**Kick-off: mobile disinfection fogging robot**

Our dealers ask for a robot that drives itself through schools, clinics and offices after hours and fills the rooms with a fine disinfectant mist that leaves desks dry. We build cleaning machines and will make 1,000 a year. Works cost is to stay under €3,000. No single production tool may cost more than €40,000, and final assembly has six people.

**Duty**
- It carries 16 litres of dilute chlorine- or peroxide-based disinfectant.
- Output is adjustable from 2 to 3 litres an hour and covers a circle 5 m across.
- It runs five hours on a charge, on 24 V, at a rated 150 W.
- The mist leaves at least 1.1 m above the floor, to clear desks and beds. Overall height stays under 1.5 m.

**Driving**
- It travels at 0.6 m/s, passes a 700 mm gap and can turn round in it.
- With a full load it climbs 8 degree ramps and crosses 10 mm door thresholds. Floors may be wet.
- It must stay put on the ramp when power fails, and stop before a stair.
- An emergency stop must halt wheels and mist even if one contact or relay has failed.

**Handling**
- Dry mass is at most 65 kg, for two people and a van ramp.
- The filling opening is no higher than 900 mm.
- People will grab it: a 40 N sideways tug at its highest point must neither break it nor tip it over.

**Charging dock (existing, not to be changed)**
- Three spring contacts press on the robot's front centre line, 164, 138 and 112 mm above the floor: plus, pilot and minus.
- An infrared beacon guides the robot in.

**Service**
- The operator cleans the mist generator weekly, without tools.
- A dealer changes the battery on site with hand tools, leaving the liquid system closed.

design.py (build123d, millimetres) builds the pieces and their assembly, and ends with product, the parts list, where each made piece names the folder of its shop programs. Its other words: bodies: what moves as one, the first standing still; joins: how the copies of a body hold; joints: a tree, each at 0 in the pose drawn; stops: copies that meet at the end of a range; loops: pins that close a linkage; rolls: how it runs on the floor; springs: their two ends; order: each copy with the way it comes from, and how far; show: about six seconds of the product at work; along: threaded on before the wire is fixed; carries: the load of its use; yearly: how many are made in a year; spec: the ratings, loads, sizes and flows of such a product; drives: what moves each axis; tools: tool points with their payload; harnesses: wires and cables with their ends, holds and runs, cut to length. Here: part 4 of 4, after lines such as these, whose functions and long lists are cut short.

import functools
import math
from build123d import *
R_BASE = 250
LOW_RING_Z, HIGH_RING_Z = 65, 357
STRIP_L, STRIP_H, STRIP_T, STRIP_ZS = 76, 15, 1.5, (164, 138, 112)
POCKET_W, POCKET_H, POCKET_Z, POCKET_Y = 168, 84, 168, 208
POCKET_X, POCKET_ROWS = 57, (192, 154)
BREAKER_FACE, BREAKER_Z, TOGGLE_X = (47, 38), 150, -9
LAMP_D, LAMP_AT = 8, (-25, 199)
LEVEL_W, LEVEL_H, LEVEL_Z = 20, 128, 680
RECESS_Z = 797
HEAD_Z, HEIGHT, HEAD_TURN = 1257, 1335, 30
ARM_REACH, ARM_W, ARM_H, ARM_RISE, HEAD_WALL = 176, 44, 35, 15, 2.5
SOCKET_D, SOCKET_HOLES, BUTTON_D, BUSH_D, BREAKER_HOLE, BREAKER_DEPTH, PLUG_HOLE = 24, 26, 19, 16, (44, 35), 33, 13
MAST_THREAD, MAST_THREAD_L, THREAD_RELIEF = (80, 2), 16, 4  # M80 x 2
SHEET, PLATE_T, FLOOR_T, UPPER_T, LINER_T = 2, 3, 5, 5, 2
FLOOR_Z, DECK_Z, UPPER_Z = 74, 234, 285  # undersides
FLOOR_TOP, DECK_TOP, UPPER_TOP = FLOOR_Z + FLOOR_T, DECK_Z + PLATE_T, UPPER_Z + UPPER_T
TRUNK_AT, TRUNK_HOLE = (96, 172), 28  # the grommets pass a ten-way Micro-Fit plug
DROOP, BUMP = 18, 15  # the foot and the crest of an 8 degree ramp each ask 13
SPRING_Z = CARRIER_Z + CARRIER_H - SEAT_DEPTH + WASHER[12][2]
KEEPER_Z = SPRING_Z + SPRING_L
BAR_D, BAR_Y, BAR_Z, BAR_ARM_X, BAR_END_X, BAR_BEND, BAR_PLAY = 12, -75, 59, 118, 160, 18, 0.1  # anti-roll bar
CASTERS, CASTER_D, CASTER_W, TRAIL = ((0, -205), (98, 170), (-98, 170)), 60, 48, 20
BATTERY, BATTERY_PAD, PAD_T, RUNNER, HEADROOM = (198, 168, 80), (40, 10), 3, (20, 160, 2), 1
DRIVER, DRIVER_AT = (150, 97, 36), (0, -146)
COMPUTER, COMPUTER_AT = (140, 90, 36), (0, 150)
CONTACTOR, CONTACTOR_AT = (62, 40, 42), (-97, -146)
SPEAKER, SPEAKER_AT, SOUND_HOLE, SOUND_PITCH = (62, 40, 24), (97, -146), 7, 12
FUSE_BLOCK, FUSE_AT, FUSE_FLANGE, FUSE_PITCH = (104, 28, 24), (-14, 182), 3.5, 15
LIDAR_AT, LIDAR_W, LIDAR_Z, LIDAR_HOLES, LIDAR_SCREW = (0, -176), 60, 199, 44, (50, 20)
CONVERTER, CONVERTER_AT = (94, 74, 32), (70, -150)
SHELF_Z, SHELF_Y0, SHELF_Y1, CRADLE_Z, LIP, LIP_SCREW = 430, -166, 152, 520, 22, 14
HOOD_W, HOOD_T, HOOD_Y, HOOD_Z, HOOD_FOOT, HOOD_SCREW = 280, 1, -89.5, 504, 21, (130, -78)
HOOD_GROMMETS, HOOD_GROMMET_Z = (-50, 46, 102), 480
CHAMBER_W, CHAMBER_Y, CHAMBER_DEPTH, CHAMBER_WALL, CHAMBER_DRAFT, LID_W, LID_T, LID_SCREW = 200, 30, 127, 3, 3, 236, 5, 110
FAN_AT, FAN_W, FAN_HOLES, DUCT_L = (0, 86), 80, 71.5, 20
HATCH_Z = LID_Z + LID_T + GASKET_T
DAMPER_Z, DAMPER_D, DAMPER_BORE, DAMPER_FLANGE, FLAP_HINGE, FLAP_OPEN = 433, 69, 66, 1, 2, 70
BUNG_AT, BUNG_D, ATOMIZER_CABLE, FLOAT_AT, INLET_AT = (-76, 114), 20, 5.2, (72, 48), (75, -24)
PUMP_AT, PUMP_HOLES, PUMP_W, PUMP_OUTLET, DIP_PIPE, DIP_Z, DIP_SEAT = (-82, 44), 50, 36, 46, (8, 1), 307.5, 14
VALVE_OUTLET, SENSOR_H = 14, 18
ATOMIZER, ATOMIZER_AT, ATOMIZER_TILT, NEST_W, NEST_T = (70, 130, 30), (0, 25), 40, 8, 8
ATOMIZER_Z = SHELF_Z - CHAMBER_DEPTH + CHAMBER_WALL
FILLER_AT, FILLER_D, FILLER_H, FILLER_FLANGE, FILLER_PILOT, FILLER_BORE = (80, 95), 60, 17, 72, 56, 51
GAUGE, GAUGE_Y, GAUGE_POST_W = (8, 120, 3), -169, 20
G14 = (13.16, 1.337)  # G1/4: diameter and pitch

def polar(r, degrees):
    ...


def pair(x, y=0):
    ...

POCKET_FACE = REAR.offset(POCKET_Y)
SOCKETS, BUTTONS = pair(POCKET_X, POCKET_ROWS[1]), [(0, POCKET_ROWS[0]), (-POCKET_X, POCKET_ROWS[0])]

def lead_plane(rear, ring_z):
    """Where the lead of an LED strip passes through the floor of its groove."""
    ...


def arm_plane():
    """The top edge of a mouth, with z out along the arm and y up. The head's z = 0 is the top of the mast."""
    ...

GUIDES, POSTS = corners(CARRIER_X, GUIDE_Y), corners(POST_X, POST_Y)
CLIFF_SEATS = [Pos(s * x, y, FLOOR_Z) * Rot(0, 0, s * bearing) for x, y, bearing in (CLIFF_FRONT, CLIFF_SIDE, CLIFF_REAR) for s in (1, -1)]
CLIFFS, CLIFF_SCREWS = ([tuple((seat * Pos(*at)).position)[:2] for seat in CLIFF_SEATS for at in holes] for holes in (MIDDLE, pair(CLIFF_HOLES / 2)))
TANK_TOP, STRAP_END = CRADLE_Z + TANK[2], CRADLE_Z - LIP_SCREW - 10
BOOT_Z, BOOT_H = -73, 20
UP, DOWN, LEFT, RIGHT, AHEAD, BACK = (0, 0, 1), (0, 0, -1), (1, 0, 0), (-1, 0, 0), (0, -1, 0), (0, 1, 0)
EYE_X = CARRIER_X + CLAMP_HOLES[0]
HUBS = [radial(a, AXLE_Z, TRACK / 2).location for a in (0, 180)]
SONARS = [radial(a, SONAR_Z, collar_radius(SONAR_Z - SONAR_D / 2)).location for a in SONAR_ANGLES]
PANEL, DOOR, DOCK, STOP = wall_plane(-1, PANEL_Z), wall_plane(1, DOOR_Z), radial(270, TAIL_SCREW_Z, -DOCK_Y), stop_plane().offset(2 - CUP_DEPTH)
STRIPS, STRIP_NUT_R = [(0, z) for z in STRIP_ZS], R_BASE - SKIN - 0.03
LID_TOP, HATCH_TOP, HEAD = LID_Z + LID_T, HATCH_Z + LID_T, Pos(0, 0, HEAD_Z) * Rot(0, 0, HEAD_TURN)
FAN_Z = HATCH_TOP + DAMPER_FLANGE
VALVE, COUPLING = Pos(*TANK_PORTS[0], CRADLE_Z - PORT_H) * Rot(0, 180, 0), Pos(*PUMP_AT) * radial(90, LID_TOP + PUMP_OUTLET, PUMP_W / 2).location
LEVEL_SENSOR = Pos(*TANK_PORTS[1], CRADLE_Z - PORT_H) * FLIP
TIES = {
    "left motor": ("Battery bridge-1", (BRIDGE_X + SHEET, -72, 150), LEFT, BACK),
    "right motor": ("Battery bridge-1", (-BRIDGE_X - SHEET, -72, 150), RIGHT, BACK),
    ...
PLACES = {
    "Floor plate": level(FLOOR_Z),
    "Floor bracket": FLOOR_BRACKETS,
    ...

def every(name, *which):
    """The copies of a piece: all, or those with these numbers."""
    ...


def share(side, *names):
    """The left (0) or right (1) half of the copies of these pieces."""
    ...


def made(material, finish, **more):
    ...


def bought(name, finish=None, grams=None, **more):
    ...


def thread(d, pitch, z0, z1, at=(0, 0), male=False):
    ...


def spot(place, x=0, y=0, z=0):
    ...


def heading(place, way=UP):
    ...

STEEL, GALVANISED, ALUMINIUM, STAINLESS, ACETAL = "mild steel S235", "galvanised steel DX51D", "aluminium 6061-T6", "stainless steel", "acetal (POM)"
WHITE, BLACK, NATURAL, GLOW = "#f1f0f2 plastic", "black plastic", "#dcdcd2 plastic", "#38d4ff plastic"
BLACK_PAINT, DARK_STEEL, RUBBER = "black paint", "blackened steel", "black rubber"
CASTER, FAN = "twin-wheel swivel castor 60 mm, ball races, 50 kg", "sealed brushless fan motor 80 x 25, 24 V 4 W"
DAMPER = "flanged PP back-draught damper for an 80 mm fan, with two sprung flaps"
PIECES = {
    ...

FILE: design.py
    "Strainer": bought("PP filler strainer 50 x 60", NATURAL, 10, material="PP"),
    "Filler cap": bought("PP tank cap 60 x 4, vented through a PTFE membrane", "#1f6fc0 plastic", 16, material="PP", threads=[thread(FILLER_D, 4, -12, 1)]),
    "Valve": bought("direct-acting PP solenoid valve on a swivel G1/4 stub, FKM seals, normally closed, 24 V 4 W", NATURAL, 85, material="PP", threads=[thread(*G14, 0, -9, male=True)]),
    "Level sensor": bought("hydrostatic level sensor G1/4 with FKM seal, 5 kPa, 5 V, analogue", BLACK, 18, material="PP", threads=[thread(*G14, 0, -10, male=True)]),
    "Mist chamber": made("PP", NATURAL),
    "Overflow pipe": made("PP", NATURAL),
    "Lid gasket": made("foam", RUBBER),
    "Chamber lid": made("PP", NATURAL),
    "Limiter": bought("flanged stainless compression limiter M4, 8 x 10", STAINLESS),
    "Lid screw": bought("ISO7380 M4x16", STAINLESS),
    "Riser": made("PP", NATURAL),
    "Air duct": made("PP", NATURAL),
    "Overflow trap": made("PP", NATURAL),
    "Hatch stud": bought("ISO7380 M4x20", STAINLESS),
    "Hatch stud nut": bought("ISO4035 M4", STAINLESS),
    "Hatch gasket": made("foam", RUBBER),
    "Chamber hatch": made("PP", NATURAL),
    "Thumb nut": bought("DIN466 M4", STAINLESS),
    "Damper": bought(DAMPER, NATURAL, 8, material="PP"),
    "Damper flap": bought(DAMPER, NATURAL, 1, material="PP"),
    "Fan": bought(FAN, BLACK, 65),
    "Fan rotor": bought(FAN, BLACK, 30),
    "Fan guard": bought("wire finger guard 80", "chrome", 15),
    "Fan screw": bought("ISO7380 M4x40", STAINLESS),
    "Bonded washer": bought("stainless bonded sealing washer M4", STAINLESS),
    "Fan nut": bought("ISO10511 M4", STAINLESS),
    "Pump screw": bought("ISO7380 M4x16", STAINLESS),
    "Pump nut": bought("ISO10511 M4", STAINLESS),
    "Dip pipe": made("PP", NATURAL),
    "Drain coupling": bought("self-sealing PP quick coupling G1/4, FKM seals", NATURAL, 12, material="PP", threads=[thread(*G14, 0, -9, male=True)]),
    "Drain pump": bought("self-priming diaphragm pump 24 V 5 W, 1 l/min, PP and FKM", NATURAL, 110, material="PP",
                         threads=[{"male": False, "d": G14[0], "pitch": G14[1], "from": [0, PUMP_W / 2, PUMP_OUTLET], "to": [0, PUMP_W / 2 - 12, PUMP_OUTLET]}]),
    "Baffle": made("stainless steel 316", STAINLESS),
    "Baffle spacer": bought("stainless spacer 12 x 4.3 x 14", STAINLESS),
    "Baffle screw": bought("ISO7380 M4x30", STAINLESS),
    "Baffle nut": bought("ISO10511 M4", STAINLESS),
    "Atomizer nest": made("PP", NATURAL),
    "Atomizer": bought("submersible ultrasonic atomizer, six 1.7 MHz discs, 24 V 96 W", STAINLESS, 900),
    "Float switch": bought("PP float switch M12 with FKM seal", NATURAL, 14, material="PP", threads=[thread(12, 1.5, -LID_T, 8, male=True)]),
    "Inlet": bought("PP bulkhead push-in fitting M12 for 6 mm hose, with FKM seal", NATURAL, 5, material="PP", threads=[thread(12, 1.5, 0, -12, male=True)]),
    "Cable bung": bought("slit silicone cable bung 20 for 5 mm cable", RUBBER, 5, material="silicone"),
    "Lid nut": bought("PP lock nut M12 x 1.5", NATURAL, 1, material="PP", threads=[thread(12, 1.5, 0, 4)]),
    "Mast foot": made("PVC", WHITE, threads=[thread(*MAST_THREAD, -MAST_THREAD_L, -THREAD_RELIEF, male=True)]),
    "Mast lock screw": bought("TAPPING 2.9x9.5", STAINLESS),
    "Mast seal": bought("ORING 65x3", material="silicone"),
    "Mast": made("PVC", WHITE),
    "Head flange": made("ABS", WHITE),
    "Head trough": made("ABS", WHITE),
    "Head roof": made("ABS", WHITE),
    "Tie mount": bought("self-adhesive cable tie mount 13 x 13", BLACK, 1, material="PA6"),
}

# ---- Links
STATOR = ("Motor axle", "Motor boot", "Motor stator", "Motor winding", "Motor encoder", "Motor brake", "Motor bearing inner")
ROTOR = ("Motor rim", "Motor dish", "Motor cover", "Motor magnets", "Motor brake disc", "Motor seal", "Motor bearing outer", "Motor cover screw", "Tyre")
WHEELS, SWIVELS = ("left", "right"), ("front", "rear left", "rear right")
BODIES = {"chassis": ["Floor plate-1"], "knob": ["Knob-1", "Knob ring-1", "Encoder shaft-1"], "fan rotor": ["Fan rotor-1"], "roll bar": ["Roll bar-1"],
          "filler lid": ["Filler lid-1", "Lid ring-1"], "filler cap": ["Filler cap-1"]}
JOINTS, STOPS = [], []
for k, name in enumerate(WHEELS):
    BODIES[f"{name} carrier"] = share(k, "Wheel carrier", "Guide bush", "Spring seat", "Axle clamp", "Clamp screw", "Bar eye", "Eye washer", "Eye screw", *STATOR)
    BODIES[f"{name} wheel"] = share(k, *ROTOR)
    JOINTS += [{"name": f"{name} suspension", "type": "slide", "on": "chassis", "moves": f"{name} carrier", "at": [*GUIDES[2 * k], SPRING_Z], "axis": UP, "range": [-DROOP, BUMP]},  # it drops into a dip
               {"name": f"{name} wheel", "type": "hinge", "on": f"{name} carrier", "moves": f"{name} wheel", "at": spot(HUBS[k]), "axis": LEFT}]
    STOPS += [{"joint": f"{name} suspension", "at": -DROOP, "between": [f"Wheel carrier-{k + 1}", f"Buffer-{2 * k + 1}"]},
              {"joint": f"{name} suspension", "at": BUMP, "between": [f"Spring seat-{2 * k + 1}", f"Bump stop-{2 * k + 1}"]}]
for k, (name, (x, y)) in enumerate(zip(SWIVELS, CASTERS), 1):
    BODIES |= {f"{name} fork": [f"Caster fork-{k}"], f"{name} caster": [f"Caster wheel-{k}"]}
    JOINTS += [{"name": f"{name} swivel", "type": "hinge", "on": "chassis", "moves": f"{name} fork", "at": [x, y, FLOOR_Z - 10], "axis": UP},
               {"name": f"{name} caster", "type": "hinge", "on": f"{name} fork", "moves": f"{name} caster", "at": [x, y + TRAIL, CASTER_D / 2], "axis": LEFT}]
for k, (name, s) in enumerate(zip(WHEELS, (1, -1)), 1):
    BODIES[f"{name} flap"] = [f"Damper flap-{k}"]
    JOINTS.append({"name": f"{name} flap", "type": "hinge", "on": "chassis", "moves": f"{name} flap", "at": [s * FLAP_HINGE, FAN_AT[1], DAMPER_Z], "axis": [0, s, 0], "range": [0, FLAP_OPEN], "holds_by": "load"})
JOINTS += [{"name": "filler lid", "type": "slide", "on": "chassis", "moves": "filler lid", "at": [*FILLER_AT, RECESS_Z], "axis": [0.15, 0.25, 1], "range": [0, 80], "loose": True},  # up and away from the mast
           {"name": "filler cap", "type": "screw", "on": "chassis", "moves": "filler cap", "at": [*FILLER_AT, TANK_TOP + FILLER_H], "axis": UP, "pitch": 4, "range": [0, 1080], "comes_out": True, "after": {"filler lid": 80}},
           {"name": "mist knob", "type": "hinge", "on": "chassis", "moves": "knob", "at": spot(PANEL.location), "axis": heading(PANEL.location), "holds_by": ["Encoder shaft-1", "Encoder-1"]},
           {"name": "fan", "type": "hinge", "on": "chassis", "moves": "fan rotor", "at": [*FAN_AT, FAN_Z + 12], "axis": UP},
           {"name": "anti-roll bar", "type": "hinge", "on": "chassis", "moves": "roll bar", "at": [0, BAR_Y, BAR_Z], "axis": LEFT}]
LOOPS = [{"between": [f"{name} carrier", "roll bar"], "type": "slot", "at": [x, y, BAR_Z], "axis": LEFT, "along": BACK} for name, (x, y) in zip(WHEELS, pair(EYE_X))]


def joined(how, copies, hosts):
    """Each copy with its host; with fewer hosts than copies, the hosts share them evenly."""
    return [[c, hosts[k * len(hosts) // len(copies)], how] for k, c in enumerate(copies)]


BRACKETS = ("Floor bracket", "Battery stop", "Short skirt bracket", "Long skirt bracket", "Body bracket")
# Every machine screw without a lock nut has a nylon locking patch, which no join names
JOINS = [
    # spot welds
    *joined("weld", every("Floor bracket"), ["Floor plate-1"]),
    *joined("weld", every("Short skirt bracket") + every("Long skirt bracket"), ["Deck-1"]), ["Gauge post-1", "Tank cradle-1", "weld"], *joined("weld", every("Tank strap"), ["Mast plate-1"]),
    # plastics: spin welds at the ports, hot-air welds at the pipes and the well, an ultrasonic weld at the head
    *joined("weld", every("Tank port") + ["Filler neck-1"], ["Tank-1"]), *joined("weld", ["Filler neck-1", "Spill pipe-1"], ["Filler well-1"]),
    *joined("weld", ["Overflow pipe-1", "Atomizer nest-1"], ["Mist chamber-1"]), ["Air duct-1", "Chamber hatch-1", "weld"],
    *joined("weld", ["Riser-1", "Overflow trap-1", "Dip pipe-1"], ["Chamber lid-1"]), ["Drain pipe-1", "Drip tray-1", "weld"], ["Head roof-1", "Head trough-1", "weld"],
    # clinch fasteners and push fits
    *joined("press", every("Upright nut"), every("Upright") * 2), *joined("press", every("Lidar bracket nut"), ["Lidar bracket-1"]),
    *[join for name in BRACKETS for join in joined("press", every(name + " nut"), every(name))],
    *joined("press", every("Shelf nut") + every("Chamber nut"), ["Chamber shelf-1"]), *joined("press", every("Cradle nut"), ["Tank cradle-1"]),
    *joined("press", every("Board standoff"), ["Battery bridge-1", "Battery bridge-1", "Chamber shelf-1"]),
    *joined("press", every("Top standoff"), every("Tank strap")), *joined("press", every("Strip stud"), every("Charging strip")), *joined("press", every("Computer stud"), ["Battery stop-1"]),
    *joined("press", every("Buffer") + every("Bump stop"), every("Guide") * 2), *joined("snap", every("Hole plug"), ["Upper body-1", "Lower body-1"]), ["Breaker-1", "Rear skirt-1", "snap"],
    ["Knob-1", "Encoder shaft-1", "press"], ["Knob ring-1", "Knob-1", "clamp"], ["Air filter-1", "Vent door-1", "press"], ["Stop contacts-1", "Stop button-1", "snap"],
    *joined("magnet", every("Door magnet"), ["Door frame-1"]),
    ["Cable bung-1", "Chamber lid-1", "press"], ["Mast seal-1", "Riser-1", "press"],
    # solvent cement, sealant, retaining compound and adhesive tape
    *joined("glue", ["Mast foot-1", "Head trough-1", "Head flange-1"], ["Mast-1"]), *joined("glue", every("Sonar"), every("Sonar bezel")),
    *joined("glue", every("Sonar bezel") + ["Collar LED strip-1"], ["Collar-1"]), *joined("glue", every("Skirt LED strip"), ["Front skirt-1", "Rear skirt-1"]),
    *joined("glue", every("Front light arc"), ["Front skirt-1", "Collar-1"]), *joined("glue", every("Rear light arc"), ["Rear skirt-1", "Collar-1"]),
    *joined("glue", every("Guide bush"), every("Wheel carrier")), *joined("glue", every("Seam tab"), ["Front skirt-1"]), ["Dock vane-1", "Dock board-1", "glue"], ["Level bar-1", "Gauge post-1", "glue"],
    *joined("glue", ["Front panel-1", "Stop cup-1", "Door frame-1"], ["Lower body-1"]), *joined("glue", ["Level window-1", "Top cushion-1"], ["Upper body-1"]),
    ["Dock window-1", "Front skirt-1", "glue"], ["Lower liner-1", "Deck-1", "glue"], ["Upper liner-1", "Upper plate-1", "glue"], ["Lidar seal-1", "Lower liner-1", "glue"], ["Lid ring-1", "Filler lid-1", "glue"],
    *joined("glue", every("Battery pad") + every("Battery runner"), ["Battery tray-1"]), ["Battery film-1", "Battery bridge-1", "glue"],
    *joined("glue", every("Tie mount"), [host for host, *_ in TIES.values()]),
    *joined("glue", every("Door magnet"), ["Vent door-1"]), *joined("glue", every("Strap pad"), every("Tank strap")),
    ["Drip tray-1", "Upper plate-1", "rests"],  # between the stands, and pinned by its pipe
    ["Atomizer-1", "Mist chamber-1", "rests"],  # in its nest
]


# ---- Order of assembly
def put(copies, way=None, travel=300):
    """One step. A piece's name stands for all its copies, and "@name" for a group. With no travel, way is a path of several moves."""
    copies = [c for item in ([copies] if isinstance(copies, str) else copies) for c in (every(item) if item in PLACES else [item])]
    return {"put": copies} | ({} if not way else {"from": list(way), "travel": travel} if travel else {"path": way})


def drive(name, *which, way=UP, travel=50):
    """Steps for copies that go in along their own axes; parallel ones share a step."""
    steps = {}
    for copy in every(name, *which):
        steps.setdefault(tuple(heading(PLACES[name][int(copy.rpartition("-")[2]) - 1], way)), []).append(copy)
    return [put(copies, direction, travel) for direction, copies in steps.items()]


def group(name, way, travel, *steps):
    return [{"group": name, "steps": list(steps)}, put("@" + name, way, travel)]


def with_nuts(name, way):
    """Each bracket gets its clinch nut on the press before it is fitted."""
    return [step for k, copy in enumerate(every(name), 1) for step in group(copy.lower(), way, 300, put(copy), *drive(name + " nut", k, travel=10))]


def mounts(host):
    return drive("Tie mount", *[k for k, tie in enumerate(TIES.values(), 1) if tie[0].startswith(host)], travel=10)


ORDER = [
    put("Floor plate"), *with_nuts("Floor bracket", UP),
    *[put([f"Caster {part}-{k}" for part in ("plate", "fork", "wheel")], DOWN, 80) for k in (1, 2, 3)],
    *[put([nut for k, nut in enumerate(every("Caster nut")) if k % 4 // 2 == side], way, 30) for side, way in enumerate((LEFT, RIGHT))], *drive("Caster screw"),
    put("Cliff sensor", DOWN, 50), *drive("Cliff screw"), put("Buffer", UP), *mounts("Floor plate"),
    *[step for k, name in enumerate(WHEELS) for step in group(
        f"{name} wheel unit", UP, 200, put(share(k, "Wheel carrier")), put(share(k, "Guide bush"), UP, 80), put(share(k, *STATOR, *ROTOR), DOWN, 120),
        put(share(k, "Axle clamp"), DOWN, 100), put(share(k, "Clamp screw"), UP, 100))],  # crosswise, to 4 N m
    put("Spring seat", UP), put("Guide", UP), *drive("Guide washer"), *drive("Guide nut"),
    put("Bump stop", UP), put("Spring", UP), put("Spring keeper", UP), *drive("Spring clip", way=LEFT),  # with the wheels hanging, a thumb holds each keeper down with 40 N
    put(every("Bar bearing", 1, 2), DOWN, 50), *group("roll bar", DOWN, 50, put("Roll bar"), put("Bar eye-1", LEFT, 30), put("Bar eye-2", RIGHT, 30)),
    *drive("Eye washer"), *drive("Eye screw"), put(every("Bar bearing", 3, 4), DOWN, 50), *drive("Bar washer"), *drive("Bar screw"),
    *[step for k in (1, 2, 3, 4) for step in group(f"upright {k}", UP, 200, put(f"Upright-{k}"), *drive("Upright nut", 2 * k - 1, 2 * k, 2 * k + 7, 2 * k + 8, travel=20))],
    *drive("Upright screw"), *group("battery tray", UP, 300, put("Battery tray"), put("Battery runner", UP), put("Battery pad", BACK, 30)), put("Battery", BACK),
    *group("bridge", UP, 200, put("Battery bridge"), put(every("Board standoff")[:10], DOWN, 100), put("Battery film", DOWN, 100), *mounts("Battery bridge"),
           put(["Power board", "Base board"], UP), put(every("Board screw")[:10], UP)),
    *drive("Bridge screw"), put(["Servo driver", "Contactor", "Speaker"], UP),
    *group("battery stop", [[0, 0, 4], [0, 200, 0]], None, put("Battery stop"), *drive("Battery stop nut", travel=10), put("Computer stud", DOWN, 20), put(["Computer", "Aerial"], UP), *drive("Computer nut")),
    *drive("Unit screw"), *mounts("Servo driver"), *drive("Dock board"), put("Dock vane", AHEAD), *drive("Dock board screw"),
    *group("deck", UP, 200, put("Deck"), *with_nuts("Short skirt bracket", DOWN), *with_nuts("Long skirt bracket", DOWN),
           put("Slot post", UP), *drive("Post screw", 1, 2, 3, 4), put("Deck grommet", UP), *mounts("Deck"), put("Fuse block", DOWN), *drive("Fuse block screw"),
           *group("lidar", DOWN, 150, put("Lidar bracket"), *drive("Lidar bracket nut"), put("Lidar", UP), *drive("Lidar screw")), *drive("Lidar bracket screw")),
    *drive("Deck screw", travel=80),
    *group("front skirt", AHEAD, 300, put("Front skirt"), *drive("Seam tab", way=RIGHT),
           *[step for k in (1, 2, 3) for step in group(f"strip {k}", AHEAD, 30, put(f"Charging strip-{k}"), put(f"Strip stud-{k}", AHEAD, 30))],
           *drive("Strip nut", 1, 2, 3), *drive("Strip nut", 4, 5, 6), put("Dock window", AHEAD), put("Skirt LED strip-1", AHEAD), put("Front light arc-1", AHEAD)),
    *drive("Tail spacer"),
    *group("rear skirt", BACK, 300, put("Rear skirt"), put(["Charge socket", "Charge socket cap"], BACK), put(["Network socket", "Network socket cap"], BACK),
           *drive("Socket screw"), *drive("Socket nut"), put(["Push button", "Release button", "Lamp", "USB socket"], BACK), *drive("Button nut"), *drive("Lamp nut"),
           put(["Breaker", "Breaker toggle"], BACK), *drive("Bush nut"), put("Skirt LED strip-2", BACK), *drive("Rear light arc", 1, 2, way=LEFT)),
    *drive("Skirt screw"), *drive("Seam screw"), *drive("Tail screw"), put("Lower liner", UP), put("Lidar seal", UP), put("Base rim", UP), *drive("Rim screw"),
    *group("upper plate", UP, 100, put("Upper plate"), put("Upper liner", DOWN), put("Collar pillar", UP), *drive("Pillar screw", 1, 2, 3, 4), put("Upper grommet", UP)),
    *drive("Post screw", 5, 6, 7, 8, travel=120), put("Converter", UP), *drive("Converter screw"),
    *group("drip tray", UP, 350, put("Drip tray"), put("Drain pipe", DOWN, 20)),
    put("Stand", UP), *drive("Stand screw", travel=250),
    *group("collar", UP, 300, put("Collar"), *drive("Sonar bezel"), *drive("Sonar", way=DOWN), {"put": ["Collar LED strip-1"], "in_place": "wound"},
           put("Front light arc-2", AHEAD), *drive("Rear light arc", 3, 4, way=LEFT)),
    *with_nuts("Body bracket", UP), *drive("Pillar screw", 5, 6, 7, 8, travel=200),
    *group("mist unit", UP, 300, put("Chamber shelf"), *drive("Shelf nut", travel=10), *drive("Chamber nut"), put(every("Board standoff")[10:], DOWN, 50), *mounts("Chamber shelf"),
           *group("chamber", UP, 200, put("Mist chamber"), put(["Overflow pipe", "Atomizer nest"], UP, 150)), put("Lid gasket", UP),
           *group("lid", UP, 200, put("Chamber lid"), put("Riser", UP, 20), put(["Overflow trap", "Dip pipe"], DOWN, 30), put("Drain pump", UP), *drive("Pump screw"),
                  *drive("Bonded washer", *range(5, 11)), *drive("Pump nut"), *drive("Hatch stud"), *drive("Hatch stud nut"), *drive("Drain coupling"),
                  put("Float switch", DOWN), put("Inlet", UP), *drive("Lid nut"), *drive("Baffle screw"), put("Baffle spacer", DOWN), put("Baffle", DOWN), *drive("Baffle nut")),
           *drive("Limiter"), *drive("Lid screw"), put("Hatch gasket", UP, 400), put("Mist board", UP), put(every("Board screw")[10:], UP),
           *group("hood", UP, 100, put("Board hood"), *drive("Hood grommet")), *drive("Hood screw")),
    *drive("Shelf screw", travel=120), *mounts("Stand"),
    *group("cradle", UP, 300, put("Tank cradle"), *drive("Cradle nut", travel=10), put("Gauge post", AHEAD), put("Level bar", AHEAD), *mounts("Tank cradle")), *drive("Cradle screw", travel=120),
    *group("tank", UP, 520, put("Tank"), *drive("Tank port"), *drive("Valve"), *drive("Level sensor"), put("Filler neck", UP),
           put("Filler well", UP), put("Spill pipe", UP, 500), put("Strainer", UP), put("Filler cap", UP)),
    *group("yoke", UP, 350, put("Mast plate"),
           *[step for k, name in enumerate(WHEELS) for step in group(f"{name} strap", DOWN, 50, put(share(k, "Tank strap")), put(share(k, "Top standoff"), DOWN, 30))],
           put("Strap pad", DOWN), put("Mast socket", UP), *drive("Mast socket screw")),
    *drive("Strap screw", travel=120),
    *group("lower body", UP, 500, put("Lower body"), *drive("Door frame", way=DOWN), *drive("Hole plug", 2), *mounts("Lower body"),
           *group("front panel", heading(PANEL.location), 100, put("Front panel"), put(["Encoder", "Encoder shaft"], heading(PANEL.location, DOWN), 30), *drive("Encoder nut"),
                  *group("knob", heading(PANEL.location), 50, put("Knob"), *drive("Knob ring", way=DOWN))),
           *group("stop", heading(STOP.location), 100, put("Stop cup"), *drive("Stop button"), *drive("Stop nut"), *drive("Stop contacts", way=DOWN))),
    *drive("Body screw"),
    *group("upper body", UP, 300, put("Upper body"), *drive("Level window"), *drive("Hole plug", 1), put("Top cushion", UP)), *drive("Top screw"),
    # Atomizer and hatch go in as they come out for service: through the vent door
    put("Atomizer", (0, *polar(1, ATOMIZER_TILT)), 350) | {"turn": {"at": [0, ATOMIZER_AT[1] - ATOMIZER[1] / 2, ATOMIZER_Z + NEST_T], "axis": LEFT, "angle": ATOMIZER_TILT}}, put("Cable bung", UP, 20),
    *group("hatch", [[0, 0, 39], [0, 200, 0]], None, put("Chamber hatch"), put("Air duct", DOWN, 30), put(["Damper", "Damper flap"], UP, 30), put(["Fan", "Fan rotor"], UP),
           put("Fan guard", UP), *drive("Fan screw"), *drive("Bonded washer", 1, 2, 3, 4), *drive("Fan nut")),
    put("Thumb nut", [[0, 0, 22], [0, 200, 0]], None),
    *group("door", heading(DOOR.location), 100, put("Vent door"), *drive("Door magnet", way=DOWN), *drive("Air filter", way=DOWN)),
    put("Top panel", UP), *group("filler lid", UP, 100, put("Filler lid"), put("Lid ring", DOWN, 50)),
    *group("mast", UP, 100, put("Mast foot"), put("Mast seal", DOWN, 50), put("Mast", UP, 50), put("Head flange", UP, 20),
           *group("head", UP, 50, put("Head trough"), put("Head roof", UP, 100))),
    *drive("Mast lock screw"),
]

# ---- Wiring
# VBAT, 21 to 29.4 V: battery, 20 A breaker, fuse block. Breaker and rear skirt part from them at one touch-safe plug. From the fuse block to the power board:
#   DRIVE, 15 A fuse: contactor, servo driver, both hub motors (4.2 A each, 9 A peak), with Hall sensors and encoders back to the driver
#   STANDBY, 3 A fuse, and through a MOSFET LOGIC: the converters for 12 V 2 A (computer, lidar) and 5 V 1 A (base board, speaker, cliff sensors), the lamp, the remote input of the 24 V converter,
#     and the brakes: 0.4 A each to lift, then held at half voltage with 2.4 W each.
#     The power button or the dock's pilot turns it on; the base board holds it, and lets go when the computer has shut down or the pack is down to its last 50 Wh
#   FEED, 7.5 A fuse: trunk and converter, which gives +24V 8 A whatever the pack's charge:
#     relay and MOSFET on the mist board, atomizer (4 A)
#     AUX, 1.5 A fuse: light rings (at half power while it fogs), 5 V 0.5 A (mist board, sonars, level sensor, level bar) and the stop circuit
#   CHARGE, 10 A fuse: LP24 socket, and the strips through a relay whose coil the dock feeds by the pilot strip
#   RESCUE, 2 A fuse: the release button. Latched in, it opens the stop circuit, lifts both brakes and sounds a buzzer, and about 15 N push the robot.
#     It needs no board to be on: it works with the stop struck, with another fuse blown, for two hours on the pack's reserve, and from the charger on a dead pack.
# Stop circuit, on the power board: each contact of the stop button drops its own force-guided relay, one on the plus side (STOP_A), one on the ground side (STOP_B), so a short between them blows the fuse.
#   Both relays in series give RUN (contactor coil, the driver's safe torque off, mist relay, fan, valve, pump), feed the brakes, and precharge the driver for 0.3 s before the contactor closes.
#   A short press of the power button resets them, but only through the break contacts of both and the contactor's mirror contact: with one of the three welded, it stays stopped. The computer stays on.
# The fill valve opens only under 3 degrees of tilt, and shuts with an alarm if the float hasn't risen after the bath's 2 litres.
# The level bar shows the tank's level, or the mist rate while the knob is turned, and the speaker calls out a full tank.
TRUNK_NETS = ["GND", "GND", "CANH", "RUN", "GND", "FEED", "FEED", "CANL", "AUX", "LOGIC"]
LINK_NETS = ["LOGIC", "GND", "BRAKE_ON", "CANH", "CANL", "RUN", "POWER_HOLD", "PILOT", "POWER_KEY", "AUX"]
BUTTON_NETS = ["POWER_KEY", "GND", "ARMED", "RESET", "RESCUE", "RELEASE", "AUX", "ARMED", "LOGIC", "GND"]
FUSED_NETS, CHECK_NETS, BRAKE_NETS = ["RESCUE", "STANDBY", "CHARGE", "FEED"], ["CHECK", "START", "RUN", "GND"], ["BRAKE_A", "BRAKE_B"]
STRIP_NETS, DOCK_NETS, STOP_NETS = ["DOCK", "PILOT", "GND"], ["+3V3", "GND", "IR_LEFT", "IR_RIGHT"], ["ARMED", "STOP_A", "STOP_B", "GND"]
CONVERTER_NETS, ATOMIZER_NETS, CHAMBER_NETS = ["+24V", "GND", "LOGIC", "GND", "FEED"], ["DISCS", "MIST_SAFE"], ["RUN", "FAN", "FLOAT", "GND"]
CLIFF_NETS = [["+5V", "GND", f"CLIFF_{a}", "+5V", "GND", f"CLIFF_{b}"] for a, b in ((1, 2), (3, 5), (4, 6))]  # front, left, right
LEVEL_NETS, GAUGE_NETS, RING_NETS = ["+5V", "LEVEL", "GND"], ["+5V", "GAUGE", "GND"], ["AUX", "RING"]
SONAR_NETS, KNOB_NETS = ["+5V", "GND", "BUS_A", "BUS_B"], ["KNOB_A", "KNOB_B", "KNOB_PUSH", "GND"]
ENCODER_NETS = ["ENC_5V", "ENC_GND", "ENC_A", "ENC_B", "HALL_U", "HALL_V", "HALL_W"]
SUPPLIES = {"VBAT", "DRIVE", "STANDBY", "RESCUE", "CHARGE", "DOCK", "FEED", "LOGIC", "MIST_SAFE", "AUX", "+24V", "+12V", "+5V", "+3V3", "ENC_5V"}
BASE_OPEN, DECK_ON, MIST_OPEN = "Dock board screw-1", "Deck screw-1", f"Tie mount-{list(TIES).index('drain') + 1}"
DRIVER_TOP, CONTACTOR_TOP, PORT_ROW = FLOOR_TOP + DRIVER[2], FLOOR_TOP + CONTACTOR[2], FLOOR_TOP + SHEET + 18


def header(board, ref):
    return {"board": f"{board} board-1", "ref": ref, "keyed": "numbered sleeve"}


def end(copy, by, at, out, row=LEFT, **more):
    return {"on": copy, "by": by, "at": at, "out": out, "row": row, **more}


def inline(by, at, out, mate, **more):
    """One half of the plug pair at which the leads of a cover or a wear part leave the chassis."""
    return {"by": by, "at": at, "out": out, "row": BACK if out[0] else LEFT, "mates": mate, **more}


def strip_lead(copy, rear, ring_z):
    place = lead_plane(rear, ring_z).location
    return end(copy, "lead", spot(place), heading(place, DOWN), pitch=1.5)


def tie(name, d):
    """A cable tie on that mount, round a bundle of that diameter."""
    _, at, out, along = TIES[name]
    return {"tie": f"Tie mount-{list(TIES).index(name) + 1}", "at": list(Vector(at) + Vector(out) * (4.5 + d / 2)), "along": list(along)}


def wires(nets, size, amps, a="a", b="b", skip=(0, 0)):
    """Pin to pin; skip: how many pins at each end come before."""
    colours = ("white", "yellow", "green", "blue", "brown", "grey", "orange", "violet", "pink", "white")
    return [[net, f"{a}.{k + 1 + skip[0]}", f"{b}.{k + 1 + skip[1]}", f"{size} {'black' if 'GND' in net else 'red' if net in SUPPLIES else colours[k]}", amps[k] if isinstance(amps, list) else amps] for k, net in enumerate(nets)]


def harness(name, after, ends, runs, cover=None, holds=None, **cores):
    """ends: a, b, c ... in turn."""
    return {"name": name, "after": after, "ends": dict(zip("abcde", ends)), "holds": holds or {}, "runs": [{"via": run, "cover": cover} if cover else run for run in runs], **cores}


def ready_made(kind, d):
    return [{"kind": kind, "d": d, "from": "a", "to": "b"}]


def sheathed(kind, d, nets, amps, a="a", b="b"):
    colours = ("blue", "brown") if len(nets) == 2 else ("brown", "white", "blue", "black")
    return [{"kind": kind, "d": d, "from": a, "to": b, "cores": [[net, str(k), str(k), colour, amps] for k, (net, colour) in enumerate(zip(nets, colours), 1)]}]


def motor_harness(k, name):
    s = 1 - 2 * k
    sockets = [end("Servo driver-1", by, (s * 54, y, DRIVER_TOP), UP, BACK, keyed="side") for by, y in (("MR30", -150), ("JST XH 7", -176))]
    return harness(f"{name.title()} motor", BASE_OPEN, [end(f"Motor boot-{k + 1}", "lead", spot(HUBS[k], 0, BOOT_H, BOOT_Z), UP, BACK, pitch=0.5), *sockets, header("Power", f"J{14 + k}")],
                   [["a", 118, [s * 116, -12, 150], "t", 29, "y"], ["y", 110, [s * 78, -138, 166], "b"], ["y", 130, [s * 84, -166, 156], "c"], ["y", 105, [s * 106, -110, 176], [s * 96, -80, 182], "u", 85, [s * 70, -4, 202], "d"]], "braid",
                   {"t": tie(f"{name} motor", 7.5), "u": tie(f"{name} brake", 3.5), "y": {"at": [s * 108, -100, 152], "along": AHEAD}},
                   wires=wires(["U", "V", "W"], "AWG18 silicone", 5) + wires(ENCODER_NETS, "AWG26", 0.05, b="c", skip=(3, 0)) + wires(BRAKE_NETS, "AWG24", 0.4, b="d", skip=(10, 0)))

def cliff_end(k):
    return end(f"Cliff sensor-{k}", "JST PH 3", (*CLIFFS[k - 1], FLOOR_TOP + 1), UP, heading(CLIFF_SEATS[k - 1], LEFT), keyed="side")


def cliff_wires(nets):
    return wires(nets[:3], "AWG26", 0.02) + wires(nets[3:], "AWG26", 0.02, b="c", skip=(3, 0))


def side_cliff_harness(k, name):
    s = 1 - 2 * k
    return harness(f"{name.title()} cliff sensors", BASE_OPEN, [header("Base", f"J{10 + k}"), cliff_end(3 + k), cliff_end(5 + k)],
                   [["a", 85, [s * 45, -26, 198], "t", 17, "y"], ["y", 160, [s * 115, -50, 172], [s * 119, -84, 140], [s * 122, -98, 100], "u", 70, [s * 176, -110, 104], "b"],
                    ["y", 105, [s * 112, 4, 176], [s * 108, 32, 150], "w", 85, [s * 126, 84, 104], "v", 70, [s * 176, 110, 104], "c"]], "twisted",
                   {"t": tie(f"{name} cliffs", 3.5), "u": tie(f"cliff {3 + k}", 2.5), "v": tie(f"cliff {5 + k}", 2.5), "w": tie(f"{name} rear cliff", 2.5),
                    "y": {"at": [s * 104, -20, 174], "along": LEFT}}, wires=cliff_wires(CLIFF_NETS[1 + k]))


CHARGE_PLUG, STRIP_PLUG, LIGHT_PLUGS = (40, 125, 205), (76, -140, 182), ((16, -176, 128), (104, 140, 136))
BREAKER_PLUG, STOP_PLUG, KNOB_PLUG = (-106, 180, 162), (45, 164, 455), (52, -162, 626)
ATOMIZER_PLUG, FAN_PLUG, FLOAT_PLUG = (-10, 138, 505), (40, 160, 484), (104, 92, 464)
FUSE_FRONT, FUSE_ROW = FUSE_AT[1] - FUSE_BLOCK[1] / 2, DECK_Z - 15
SONAR_WAYS = [["a", 210, [0, -200, 330], [-15, -182, 430], [-28, -170, 468], "b"],
              ["a", 170, [195, -15, 330], [162, -60, 400], "t", 190, [150, -172, 425], [110, -178, 462], "b"],
              ["a", 165, [-195, -15, 330], [-162, -60, 396], "t", 190, [-150, -172, 425], [-110, -178, 462], "b"]]
SONAR_TIES = [{}, {"t": tie("left sonar", 3)}, {"t": tie("right sonar", 3)}]
HARNESSES = [
    harness("Battery", DECK_ON, [end("Battery-1", "XT60", (-22, BATTERY[1] / 2, 152), BACK), inline("Powerpole 4", BREAKER_PLUG, UP, "Breaker lead.a"),
                                 end("Fuse block-1", "ferrule", (FUSE_AT[0] + 10 - FUSE_BLOCK[0] / 2, FUSE_AT[1], FUSE_ROW), RIGHT, BACK, pitch=12)],
            [["a", 120, [-24, 124, 166], [-38, 142, 206], "t", 72, [-98, 158, 220], "y"], ["y", 20, "b"], ["y", 53, "c"]], holds={"t": tie("pack", 8), "y": {"at": [-106, 180, 198], "along": UP}},
            wires=[["PACK", "a.2", "b.1", "AWG12 silicone red", 15], ["VBAT", "b.2", "c.2", "AWG12 silicone red", 15],
                   ["PACK_GND", "a.1", "b.3", "AWG12 silicone black", 15], ["GND", "b.4", "c.1", "AWG12 silicone black", 15]]),
    # Its sleeved spades go on at the bench. The skirt draws back 130 before the first of its leads is taut.
    harness("Breaker lead", "Bush nut-1", [inline("Powerpole 4", BREAKER_PLUG, DOWN, "Battery.b"), end("Breaker-1", "spade 6.3", (0, POCKET_Y - BREAKER_DEPTH, BREAKER_Z), AHEAD, pitch=10)],
            [["a", 200, [-96, 164, 124], [-55, 140, 128], [-14, 126, 136], "b"]],
            wires=[[net, f"a.{k}", f"b.{k}", f"AWG12 silicone {'black' if 'GND' in net else 'red'}", 15] for k, net in enumerate(["PACK", "VBAT", "PACK_GND", "GND"], 1)]),
    harness("Drive feed", DECK_ON, [end("Fuse block-1", "ferrule", (FUSE_AT[0] - 4, FUSE_FRONT, FUSE_ROW), AHEAD, pitch=8), header("Power", "J1")],
            [["a", 150, [-36, 110, 224], [-70, 72, 224], "b"]], wires=wires(["GND", "DRIVE"], "AWG12 silicone", [15, 8.5])),
    harness("Fused feeds", DECK_ON, [end("Fuse block-1", "ferrule", (FUSE_AT[0] + 26, FUSE_FRONT, FUSE_ROW), AHEAD, pitch=6), header("Power", "J11")],
            [["a", 140, [14, 110, 220], [36, 66, 216], "b"]], wires=wires(FUSED_NETS, "AWG16 silicone", [0.8, 1.3, 8, 6])),
    harness("Drive supply", BASE_OPEN, [header("Power", "J2"), end("Contactor-1", "ferrule", (CONTACTOR_AT[0] + 2, CONTACTOR_AT[1] + 12, CONTACTOR_TOP), UP, pitch=10),
                                        end("Servo driver-1", "XT60", (-32, -112, DRIVER_TOP), UP), header("Power", "J13")],
            [["a", 70, [-80, 20, 220], "z"], ["d", 44, [-76, 8, 204], "z"], ["z", 63, "t", 31, "y"], ["y", 75, [-90, -124, 158], "b"], ["y", 94, [-55, -116, 168], "c"]],
            holds={"t": tie("drive", 7), "y": {"at": [-84, -96, 178], "along": AHEAD}, "z": {"at": [-83, -14, 200], "along": (0, -0.8, -0.6)}},
            wires=[["DRIVE", "a.2", "b.1", "AWG14 silicone red", 8.5], ["DRIVE_SAFE", "b.3", "c.2", "AWG14 silicone red", 8.5], ["GND", "a.1", "c.1", "AWG14 silicone black", 8.5],
                   ["DRIVE_SAFE", "d.1", "b.2", "AWG16 silicone orange", 0.1]]),
    harness("Drive check", BASE_OPEN, [header("Power", "J10"), end("Contactor-1", "JST XH 2", (CONTACTOR_AT[0] + 10, CONTACTOR_AT[1] - 12, CONTACTOR_TOP), UP, keyed="numbered sleeve"),
                                       end("Servo driver-1", "JST XH 2", (-54, -128, DRIVER_TOP), UP, BACK, keyed="numbered sleeve")],
            [["a", 150, [-30, -6, 208], [-56, -80, 208], "y"], ["y", 105, [-78, -146, 176], "b"], ["y", 90, [-58, -128, 160], "c"]], holds={"y": {"at": [-64, -112, 196], "along": (0, -0.8, -0.6)}},
            wires=wires(CHECK_NETS[:2], "AWG24", 0.02) + wires(CHECK_NETS[2:], "AWG24", 0.02, b="c", skip=(2, 0))),
    *[motor_harness(k, name) for k, name in enumerate(WHEELS)],
    harness("Board link", BASE_OPEN, [header("Power", "J8"), header("Base", "J1")], [["a", 55, [0, -2, 204], "b"]], wires=wires(LINK_NETS, "AWG24", 0.3)),
    harness("Driver CAN", BASE_OPEN, [header("Base", "J2"), end("Servo driver-1", "JST XH 3", (-8, -112, DRIVER_TOP), UP)], [["a", 125, [-24, -90, 200], [-10, -110, 160], "b"]], "twisted", wires=wires(["CANH", "CANL", "GND"], "AWG26", 0.05)),
    harness("Contactor coil", BASE_OPEN, [header("Base", "J3"), end("Contactor-1", "JST XH 2", (CONTACTOR_AT[0], CONTACTOR_AT[1] + 21, CONTACTOR_TOP - 10), BACK, keyed="numbered sleeve")], [["a", 140, [-58, -88, 198], [-85, -100, 135], "b"]], wires=wires(["RUN", "COIL"], "AWG24", 0.1)),
    harness("Speaker", BASE_OPEN, [header("Base", "J7"), end("Speaker-1", "lead", (SPEAKER_AT[0], SPEAKER_AT[1] + 21, PORT_ROW), BACK)], [["a", 155, [56, -88, 198], [80, -102, 125], "b"]], "twisted", wires=wires(["SPK_A", "SPK_B"], "AWG26", 0.4)),
    harness("Dock receivers", BASE_OPEN, [header("Base", "J5"), header("Dock", "J1")], [["a", 130, [33, -92, 198], [32, -108, 140], "t", 140, [45, -195, 128], [74, -216, 108], "b"]], "twisted", {"t": tie("dock", 2.5)},
            wires=wires(DOCK_NETS, "AWG26", 0.05)),
    harness("Front cliff sensors", BASE_OPEN, [header("Base", "J9"), cliff_end(1), cliff_end(2)],
            [["a", 130, [-16, -92, 198], [-20, -108, 140], "t", 50, "y"], ["y", 160, [30, -206, 122], [88, -198, 118], "b"], ["y", 125, [-50, -206, 122], [-90, -198, 116], "c"]], "twisted",
            {"t": tie("cliff", 3.5), "y": {"at": [-18, -184, 124], "along": AHEAD}}, wires=cliff_wires(CLIFF_NETS[0])),
    *[side_cliff_harness(k, name) for k, name in enumerate(WHEELS)],
    harness("Computer supply", BASE_OPEN, [header("Power", "J6"), end("Computer-1", "JST XH 2", (-60, 116, PORT_ROW), RIGHT, BACK)], [["a", 150, [-66, 88, 198], [-84, 108, 125], "b"]], wires=wires(["+12V", "GND"], "AWG22", 1)),
    harness("Computer serial", BASE_OPEN, [header("Base", "J6"), end("Computer-1", "JST XH 3", (-44, 112, FLOOR_TOP + SHEET + COMPUTER[2]), UP)], [["a", 220, [-36, 10, 208], [-42, 85, 204], [-44, 110, 160], "b"]], "twisted", wires=wires(["TXD", "RXD", "GND"], "AWG26", 0.05)),
    harness("Lidar supply", DECK_ON, [header("Power", "J7"), end("Lidar-1", "JST XH 2", (-14, LIDAR_AT[1] + LIDAR_W / 2, LIDAR_Z + 16), BACK)], [["a", 130, [-42, -12, 216], "t", 60, "b"]],
            holds={"t": tie("lidar supply", 3)}, wires=wires(["+12V", "GND"], "AWG24", 0.3)),
    harness("Lidar network", DECK_ON, [end("Lidar-1", "RJ45", (14, LIDAR_AT[1] + LIDAR_W / 2, LIDAR_Z + 23), BACK), end("Computer-1", "RJ45", (60, 135, PORT_ROW), LEFT, BACK)],
            [["a", 37, "t", 195, "u", 210, [100, 128, 200], [128, 135, 130], "b"]], holds={"t": tie("network front", 4), "u": tie("network rear", 4)}, cables=ready_made("Cat6 slim patch cable", 3.8)),
    harness("Service network", DECK_ON, [end("Network socket-1", "RJ45", (-POCKET_X, POCKET_Y - 20, POCKET_ROWS[1]), AHEAD), end("Computer-1", "RJ45", (-60, 160, PORT_ROW), RIGHT, BACK)],
            [["a", 210, [-75, 128, 156], [-122, 122, 150], [-135, 148, 115], "b"]], cables=ready_made("Cat6 slim patch cable", 3.8)),
    harness("Service USB", DECK_ON, [end("USB socket-1", "mould", (-POCKET_X, POCKET_Y - 18, POCKET_ROWS[0]), AHEAD), end("Computer-1", "USB-A", (-60, 136, PORT_ROW), RIGHT, BACK)],
            [["a", 200, [-75, 152, 190], [-118, 142, 165], [-122, 136, 118], "b"]], cables=ready_made("USB cable", 3.5)),
    harness("Charge socket", DECK_ON, [header("Power", "J3"), inline("XT30", CHARGE_PLUG, AHEAD, "Charge lead.a")],
            [["a", 80, [24, 52, 218], "t", 40, "b"]], holds={"t": tie("charge", 6)}, wires=wires(["GND", "CHARGE"], "AWG16 silicone", 8)),
    harness("Charge lead", "Socket nut-1", [inline("XT30", CHARGE_PLUG, BACK, "Charge socket.b"), end("Charge socket-1", "solder", (POCKET_X, POCKET_Y - 20, POCKET_ROWS[1]), AHEAD, pitch=8)],
            [["a", 200, [38, 160, 190], [34, 140, 150], [46, 120, 138], [60, 146, 146], "b"]], wires=wires(["GND", "CHARGE"], "AWG16 silicone", 8)),
    harness("Buttons", DECK_ON, [header("Power", "J9"), *[end(f"{name} button-1", "JST XH 4", spot(POCKET_FACE.location, *at, -26), AHEAD, keyed="numbered sleeve") for name, at in zip(("Push", "Release"), BUTTONS)],
                                 end("Lamp-1", "JST PH 2", spot(POCKET_FACE.location, *LAMP_AT, -20), AHEAD)],
            [["a", 170, [14, 88, 196], [12, 102, 150], [14, 120, 150], "y"], ["y", 65, "b"], ["y", 80, "c"], ["y", 70, "d"]], holds={"y": {"at": [16, 130, 186], "along": (0, 0.6, 0.8)}},
            wires=wires(BUTTON_NETS[:4], "AWG24", 0.02) + wires(BUTTON_NETS[4:8], "AWG24", 0.8, b="c", skip=(4, 0)) + wires(BUTTON_NETS[8:], "AWG24", 0.01, b="d", skip=(8, 0))),
    harness("Charging strips", DECK_ON, [header("Power", "J4"), inline("MR30", STRIP_PLUG, BACK, "Strip leads.a")],
            [["a", 120, [80, 4, 210], [80, -38, 180], "t", 100, [84, -102, 204], "b"]], holds={"t": tie("strips", 6)}, wires=wires(STRIP_NETS, "AWG16 silicone", [8, 0.02, 8])),
    harness("Strip leads", "Strip nut-3", [inline("MR30", STRIP_PLUG, AHEAD, "Charging strips.b"), *[end(f"Strip stud-{k}", "ring M4", (0, 3.2 - STRIP_NUT_R, z), LEFT, BACK) for k, z in enumerate(STRIP_ZS, 1)]],
            [["a", 45, "y"], ["y", 95, [45, -232, 166], "b"], ["y", 105, [50, -230, 148], "c"], ["y", 120, [56, -228, 135], "d"]], holds={"y": {"at": [68, -190, 178], "along": AHEAD}},
            wires=[["DOCK", "a.1", "b.1", "AWG16 silicone red", 8], ["PILOT", "a.2", "c.1", "AWG16 silicone yellow", 0.02], ["GND", "a.3", "d.1", "AWG16 silicone black", 8]]),
    harness("Front light", DECK_ON, [header("Base", "J4"), inline("JST SM 2", LIGHT_PLUGS[0], BACK, "Front light lead.a")],
            [["a", 130, [14, -92, 198], [14, -108, 140], "t", 33, "b"]], holds={"t": tie("front light", 3)}, wires=wires(RING_NETS, "AWG24", 0.1)),
    harness("Front light lead", "Skirt LED strip-1", [inline("JST SM 2", LIGHT_PLUGS[0], AHEAD, "Front light.b"), strip_lead("Skirt LED strip-1", False, LOW_RING_Z)],
            [["a", 145, [58, -206, 110], [71, -219, 82], "b"]], wires=wires(RING_NETS, "AWG24", 0.1)),
    harness("Rear light", DECK_ON, [header("Base", "J8"), inline("JST SM 2", LIGHT_PLUGS[1], AHEAD, "Rear light lead.a")],
            [["a", 150, [56, 0, 206], [102, 36, 182], "t", 65, "b"]], holds={"t": tie("rear light", 3)}, wires=wires(RING_NETS, "AWG24", 0.1)),
    harness("Rear light lead", "Skirt LED strip-2", [inline("JST SM 2", LIGHT_PLUGS[1], BACK, "Rear light.b"), strip_lead("Skirt LED strip-2", True, LOW_RING_Z)],
            [["a", 235, [116, 176, 166], [112, 196, 150], [96, 192, 112], [80, 205, 90], [71, 219, 82], "b"]], wires=wires(RING_NETS, "AWG24", 0.1)),
    # The trunk is plugged in below while the base is open; its upper plugs go up through each grommet as that plate goes on.
    harness("Trunk", DECK_ON, [header("Power", "J5"), header("Mist", "J1") | {"after": MIST_OPEN}, header("Power", "J12"), inline("M8 4", STOP_PLUG, LEFT, "Stop lead.a")],
            [["a", 51, "y"], ["c", 90, [54, 92, 208], "y"], ["y", 195, [*TRUNK_AT, DECK_Z], [*TRUNK_AT, UPPER_TOP], "z"], ["z", 120, [98, 166, 430], "d"],
             ["z", 150, [114, 168, 410], [126, 150, 442], "t", 125, "u", 135, [HOOD_GROMMETS[2], HOOD_Y, HOOD_GROMMET_Z], "b"]], "braid",
            {"t": tie("trunk rear", 8) | {"after": MIST_OPEN}, "u": tie("trunk front", 8) | {"after": MIST_OPEN}, "y": {"at": [80, 134, 190], "along": (0.3, 0.95, 0)}, "z": {"at": [102, 170, 360], "along": UP}},
            wires=wires(TRUNK_NETS, "AWG20", [2, 2, 0.05, 0.5, 2, 3, 3, 0.05, 0.8, 0.01]), cables=sheathed("4x0.25 cable", 4.8, STOP_NETS, 0.02, "c", "d")),
    harness("Converter", MIST_OPEN, [header("Mist", "J14"), end("Converter-1", "lead", (CONVERTER_AT[0] + 20, CONVERTER_AT[1] - 30, UPPER_TOP + CONVERTER[2]), UP, pitch=2.5)],
            [["a", 210, [98, -156, 478], [100, -180, 440], "b"]], "braid", wires=wires(CONVERTER_NETS, "AWG18", [5, 5, 0.01, 6, 6])),
    # Stop and knob are wired on the bench. With the lower body down, the stop is plugged in through the vent door and the knob above the seam.
    harness("Stop lead", "Stop contacts-1", [inline("M8 4", STOP_PLUG, RIGHT, "Trunk.d"), end("Stop contacts-1", "ferrule", spot(STOP.location, 0, 12, -30), heading(STOP.location, BACK), pitch=6)],
            [["a", 150, [-30, 166, 452], [-42, 164, 432], [-20, 160, 422], "b"]], "sleeve", wires=wires(STOP_NETS, "AWG24", 0.02)),
    harness("Knob", "@cradle", [header("Mist", "J12"), inline("JST SM 4", KNOB_PLUG, RIGHT, "Knob lead.a")],
            [["a", 95, [28, -171, 500], "t", 105, [24, -158, 600], "b"]], holds={"t": tie("knob", 3)}, wires=wires(KNOB_NETS, "AWG26", 0.01)),
    harness("Knob lead", "@front panel", [inline("JST SM 4", KNOB_PLUG, LEFT, "Knob.b"), end("Encoder-1", "JST PH 4", spot(PANEL.location, 7, 0, -5), LEFT, UP)],
            [["a", 65, [82, -168, 608], "t", 105, [62, -174, 536], "b"]], holds={"t": tie("knob lead", 3)}, wires=wires(KNOB_NETS, "AWG26", 0.01)),
    *[harness(f"Sonar {k + 1}", MIST_OPEN, [end(f"Sonar-{k + 1}", "JST PH 4", spot(place, z=-28), heading(place, DOWN), UP), header("Mist", f"J{k + 9}")], [SONAR_WAYS[k]], "twisted", SONAR_TIES[k],
              wires=wires(SONAR_NETS, "AWG26", 0.02)) for k, place in enumerate(SONARS)],
    harness("Upper light", MIST_OPEN, [header("Mist", "J13"), strip_lead("Collar LED strip-1", False, HIGH_RING_Z)],
            [["a", 175, [60, -168, 464], [60, -180, 420], [63, -192, 368], "b"]], wires=wires(RING_NETS, "AWG24", 0.2)),
    # Atomizer, fan and float part at sealed plugs behind the vent door.
    harness("Chamber", "@cradle", [header("Mist", "J4"), header("Mist", "J5"), inline("Superseal 2", ATOMIZER_PLUG, LEFT, "Atomizer lead.a", keyed="sockets"),
                                   inline("Superseal 2", FAN_PLUG, LEFT, "Fan lead.a", keyed="pins"), inline("M5 2", FLOAT_PLUG, BACK, "Float lead.a")],
            [["a", 43, [42, -98, 476], "y"], ["b", 60, [34, -99, 474], "y"], ["y", 115, [92, -52, 506], "t", 90, "u", 26, "z"], ["z", 130, [84, 134, 506], "c"], ["z", 105, [98, 150, 490], "d"], ["z", 75, [110, 130, 486], "e"]],
            holds={"t": tie("chamber front", 5), "u": tie("chamber rear", 5), "y": {"at": [HOOD_GROMMETS[1], HOOD_Y + 10, HOOD_GROMMET_Z + 3], "along": BACK}, "z": {"at": [112, 100, 508], "along": BACK}},
            wires=wires(ATOMIZER_NETS, "AWG18", 4, b="c") + wires(CHAMBER_NETS[:2], "AWG22", 0.2, "b", "d") + wires(CHAMBER_NETS[2:], "AWG26", 0.01, "b", "e", (2, 0))),
    harness("Atomizer lead", "Cable bung-1", [inline("Superseal 2", ATOMIZER_PLUG, RIGHT, "Chamber.c", keyed="pins"), end("Atomizer-1", "lead", (-26, ATOMIZER_AT[1] + 55, ATOMIZER_Z + ATOMIZER[2]), UP, pitch=2)],
            [["a", 100, [-62, 128, 494], "g", 130, [-56, 100, 390], "b"]], holds={"g": {"by": "Cable bung-1", "at": [*BUNG_AT, LID_TOP], "along": UP}}, cables=sheathed("2x0.75 cable", ATOMIZER_CABLE, ATOMIZER_NETS, 4)),
    harness("Fan lead", "Thumb nut-1", [inline("Superseal 2", FAN_PLUG, RIGHT, "Chamber.d", keyed="sockets"), end("Fan-1", "lead", (-22, FAN_AT[1] + FAN_W / 2, FAN_Z + 18), BACK, pitch=2)],
            [["a", 70, [-12, 152, 476], "b"]], wires=wires(CHAMBER_NETS[:2], "AWG22", 0.2)),
    harness("Float lead", "@cradle", [inline("M5 2", FLOAT_PLUG, AHEAD, "Chamber.e"), end("Float switch-1", "lead", (*FLOAT_AT, LID_TOP + 8), UP, pitch=1.5)],
            [["a", 50, [90, 52, 460], "b"]], wires=wires(CHAMBER_NETS[2:], "AWG26", 0.01)),
    harness("Drain pump", MIST_OPEN, [header("Mist", "J3"), end("Drain pump-1", "lead", (PUMP_AT[0] - 52, PUMP_AT[1] - 14, LID_TOP + 30), AHEAD, pitch=1.5)],
            [["a", 175, [HOOD_GROMMETS[0] - 4, HOOD_Y, HOOD_GROMMET_Z - 3], [-74, -66, 478], [-128, -40, 472], "t", 37, "b"]], holds={"t": tie("drain", 2.5)}, wires=wires(["RUN", "DRAIN"], "AWG24", 0.2)),
    harness("Level bar", "@cradle", [header("Mist", "J15"), end("Level bar-1", "lead", (0, GAUGE_Y - 1, LEVEL_Z - GAUGE[1] / 2), DOWN, pitch=1.2)],
            [["a", 100, [-46, -171, 500], "t", 105, [-22, -166, 580], "b"]], holds={"t": tie("level bar", 2.5)}, wires=wires(GAUGE_NETS, "AWG26", 0.12)),
    harness("Fill valve", "@tank", [header("Mist", "J8"), end("Valve-1", "lead", spot(VALVE, -12.5, 0, 36), LEFT, UP, pitch=1.5)],
            [["a", 200, [HOOD_GROMMETS[1] + 2, HOOD_Y, HOOD_GROMMET_Z - 6], [92, -50, 468], [102, 0, 470], "b"]], wires=wires(["RUN", "FILL"], "AWG24", 0.2)),
    harness("Tank level", "@tank", [header("Mist", "J6"), end("Level sensor-1", "lead", spot(LEVEL_SENSOR, z=SENSOR_H), DOWN, pitch=1)],
            [["a", 155, [HOOD_GROMMETS[0] + 4, HOOD_Y, HOOD_GROMMET_Z - 3], [-66, -12, 470], "b"]], wires=wires(LEVEL_NETS, "AWG26", 0.02)),
    harness("Feed hose", "@tank", [end("Valve-1", "fitting", spot(VALVE, 0, -24, VALVE_OUTLET), AHEAD), end("Inlet-1", "fitting", (*INLET_AT, LID_TOP + 14), UP)], [["a", 67, "b"]], cables=ready_made("PE hose 6x4", 6)),
]

FLAPS_OPEN = {f"{name} flap": FLAP_OPEN for name in WHEELS}

product = {
    "name": "Mobile disinfection fogger robot",
    "yearly": 1000,
    "pieces": {name: piece if "bought" in piece else {"folder": name.lower().replace(" ", "_"), **piece} for name, piece in PIECES.items()},
    "bodies": BODIES,
    "joins": JOINS,
    "joints": JOINTS,
    "stops": STOPS,
    "loops": LOOPS,
    "springs": [{"copy": f"Spring-{k + 1}", "from": ["chassis", [*at, KEEPER_Z]], "to": [f"{WHEELS[k // 2]} carrier", [*at, SPRING_Z]]} for k, at in enumerate(GUIDES)],
    # 405 degrees a second on a wheel of 170 is 0.6 m/s. At 71 kg, 8 degrees ask 4.7 N m a wheel, 5.6 while speeding up, and a 10 mm step about 8.
    # Without power the two brakes hold 141 N at the tyres, against 97 N down that ramp. Climbing it full asks a friction of 0.34, and the step from rest 0.56.
    "drives": [*[{"joint": f"{name} wheel", "by": [f"Motor stator-{k}", f"Motor magnets-{k}"], "rated": 5.5, "peak": 12, "speed": 405, "brake": True} for k, name in enumerate(WHEELS, 1)],
               {"joint": "fan", "by": ["Fan-1", "Fan rotor-1"], "rated": 0.005, "peak": 0.01, "speed": 24000, "brake": False}],
    "tools": [{"on": "Tank-1", "at": [0, 0, CRADLE_Z + 110], "payload_kg": 16}],
    "carries": [{"on": ["Tank cradle-1"], "newtons": 160}],
    "rolls": {"along": AHEAD, "wheels": [*[[f"{name} wheel", f"Tyre-{k}"] for k, name in enumerate(WHEELS, 1)], *[[f"{name} caster", f"Caster wheel-{k}"] for k, name in enumerate(SWIVELS, 1)]]},
    "harnesses": HARNESSES,
    "order": ORDER,
    "show": [{"move": {"filler lid": 80}, "seconds": 0.5},
             {"move": {"filler lid": 0}, "seconds": 0.5},
             {"light": True, "seconds": 0.5},
             {"move": {"mist knob": 200, "fan": 720, **FLAPS_OPEN}, "seconds": 1},
             {"move": {"roll": 900, "fan": 3600}, "seconds": 2},
             {"move": {"left suspension": 12, "roll": 1000, "fan": 4320}, "seconds": 0.5},
             {"move": {"left suspension": 0, "roll": 1100, "fan": 5040}, "seconds": 0.5},
             # Lidar and sonars don't see behind, so it backs 0.3 m at most, at 0.2 m/s, over floor that it has just crossed
             {"move": {**{f"{name} swivel": 180 for name in SWIVELS}, "roll": 1000, "fan": 6120}, "seconds": 0.8},
             {"move": {"roll": 800, "fan": 7920}, "seconds": 1.2}],
    "spec": {"size": [2 * R_BASE, 2 * R_BASE, HEIGHT], "grams": 55000, "volts": 24, "watts": 150, "run_hours": 5,
             "flows": [{"of": "air", "in": [DAMPER_BORE / 4, FAN_AT[1], HATCH_Z], "out": spot(HEAD * arm_plane().location, 0, -ARM_H / 2, -5), "open": FLAPS_OPEN, "bore": 12},
                       {"of": "water", "in": [*FILLER_AT, TANK_TOP + FILLER_H - 3], "out": spot(VALVE, 0, -22, VALVE_OUTLET), "bore": 3}]},
}
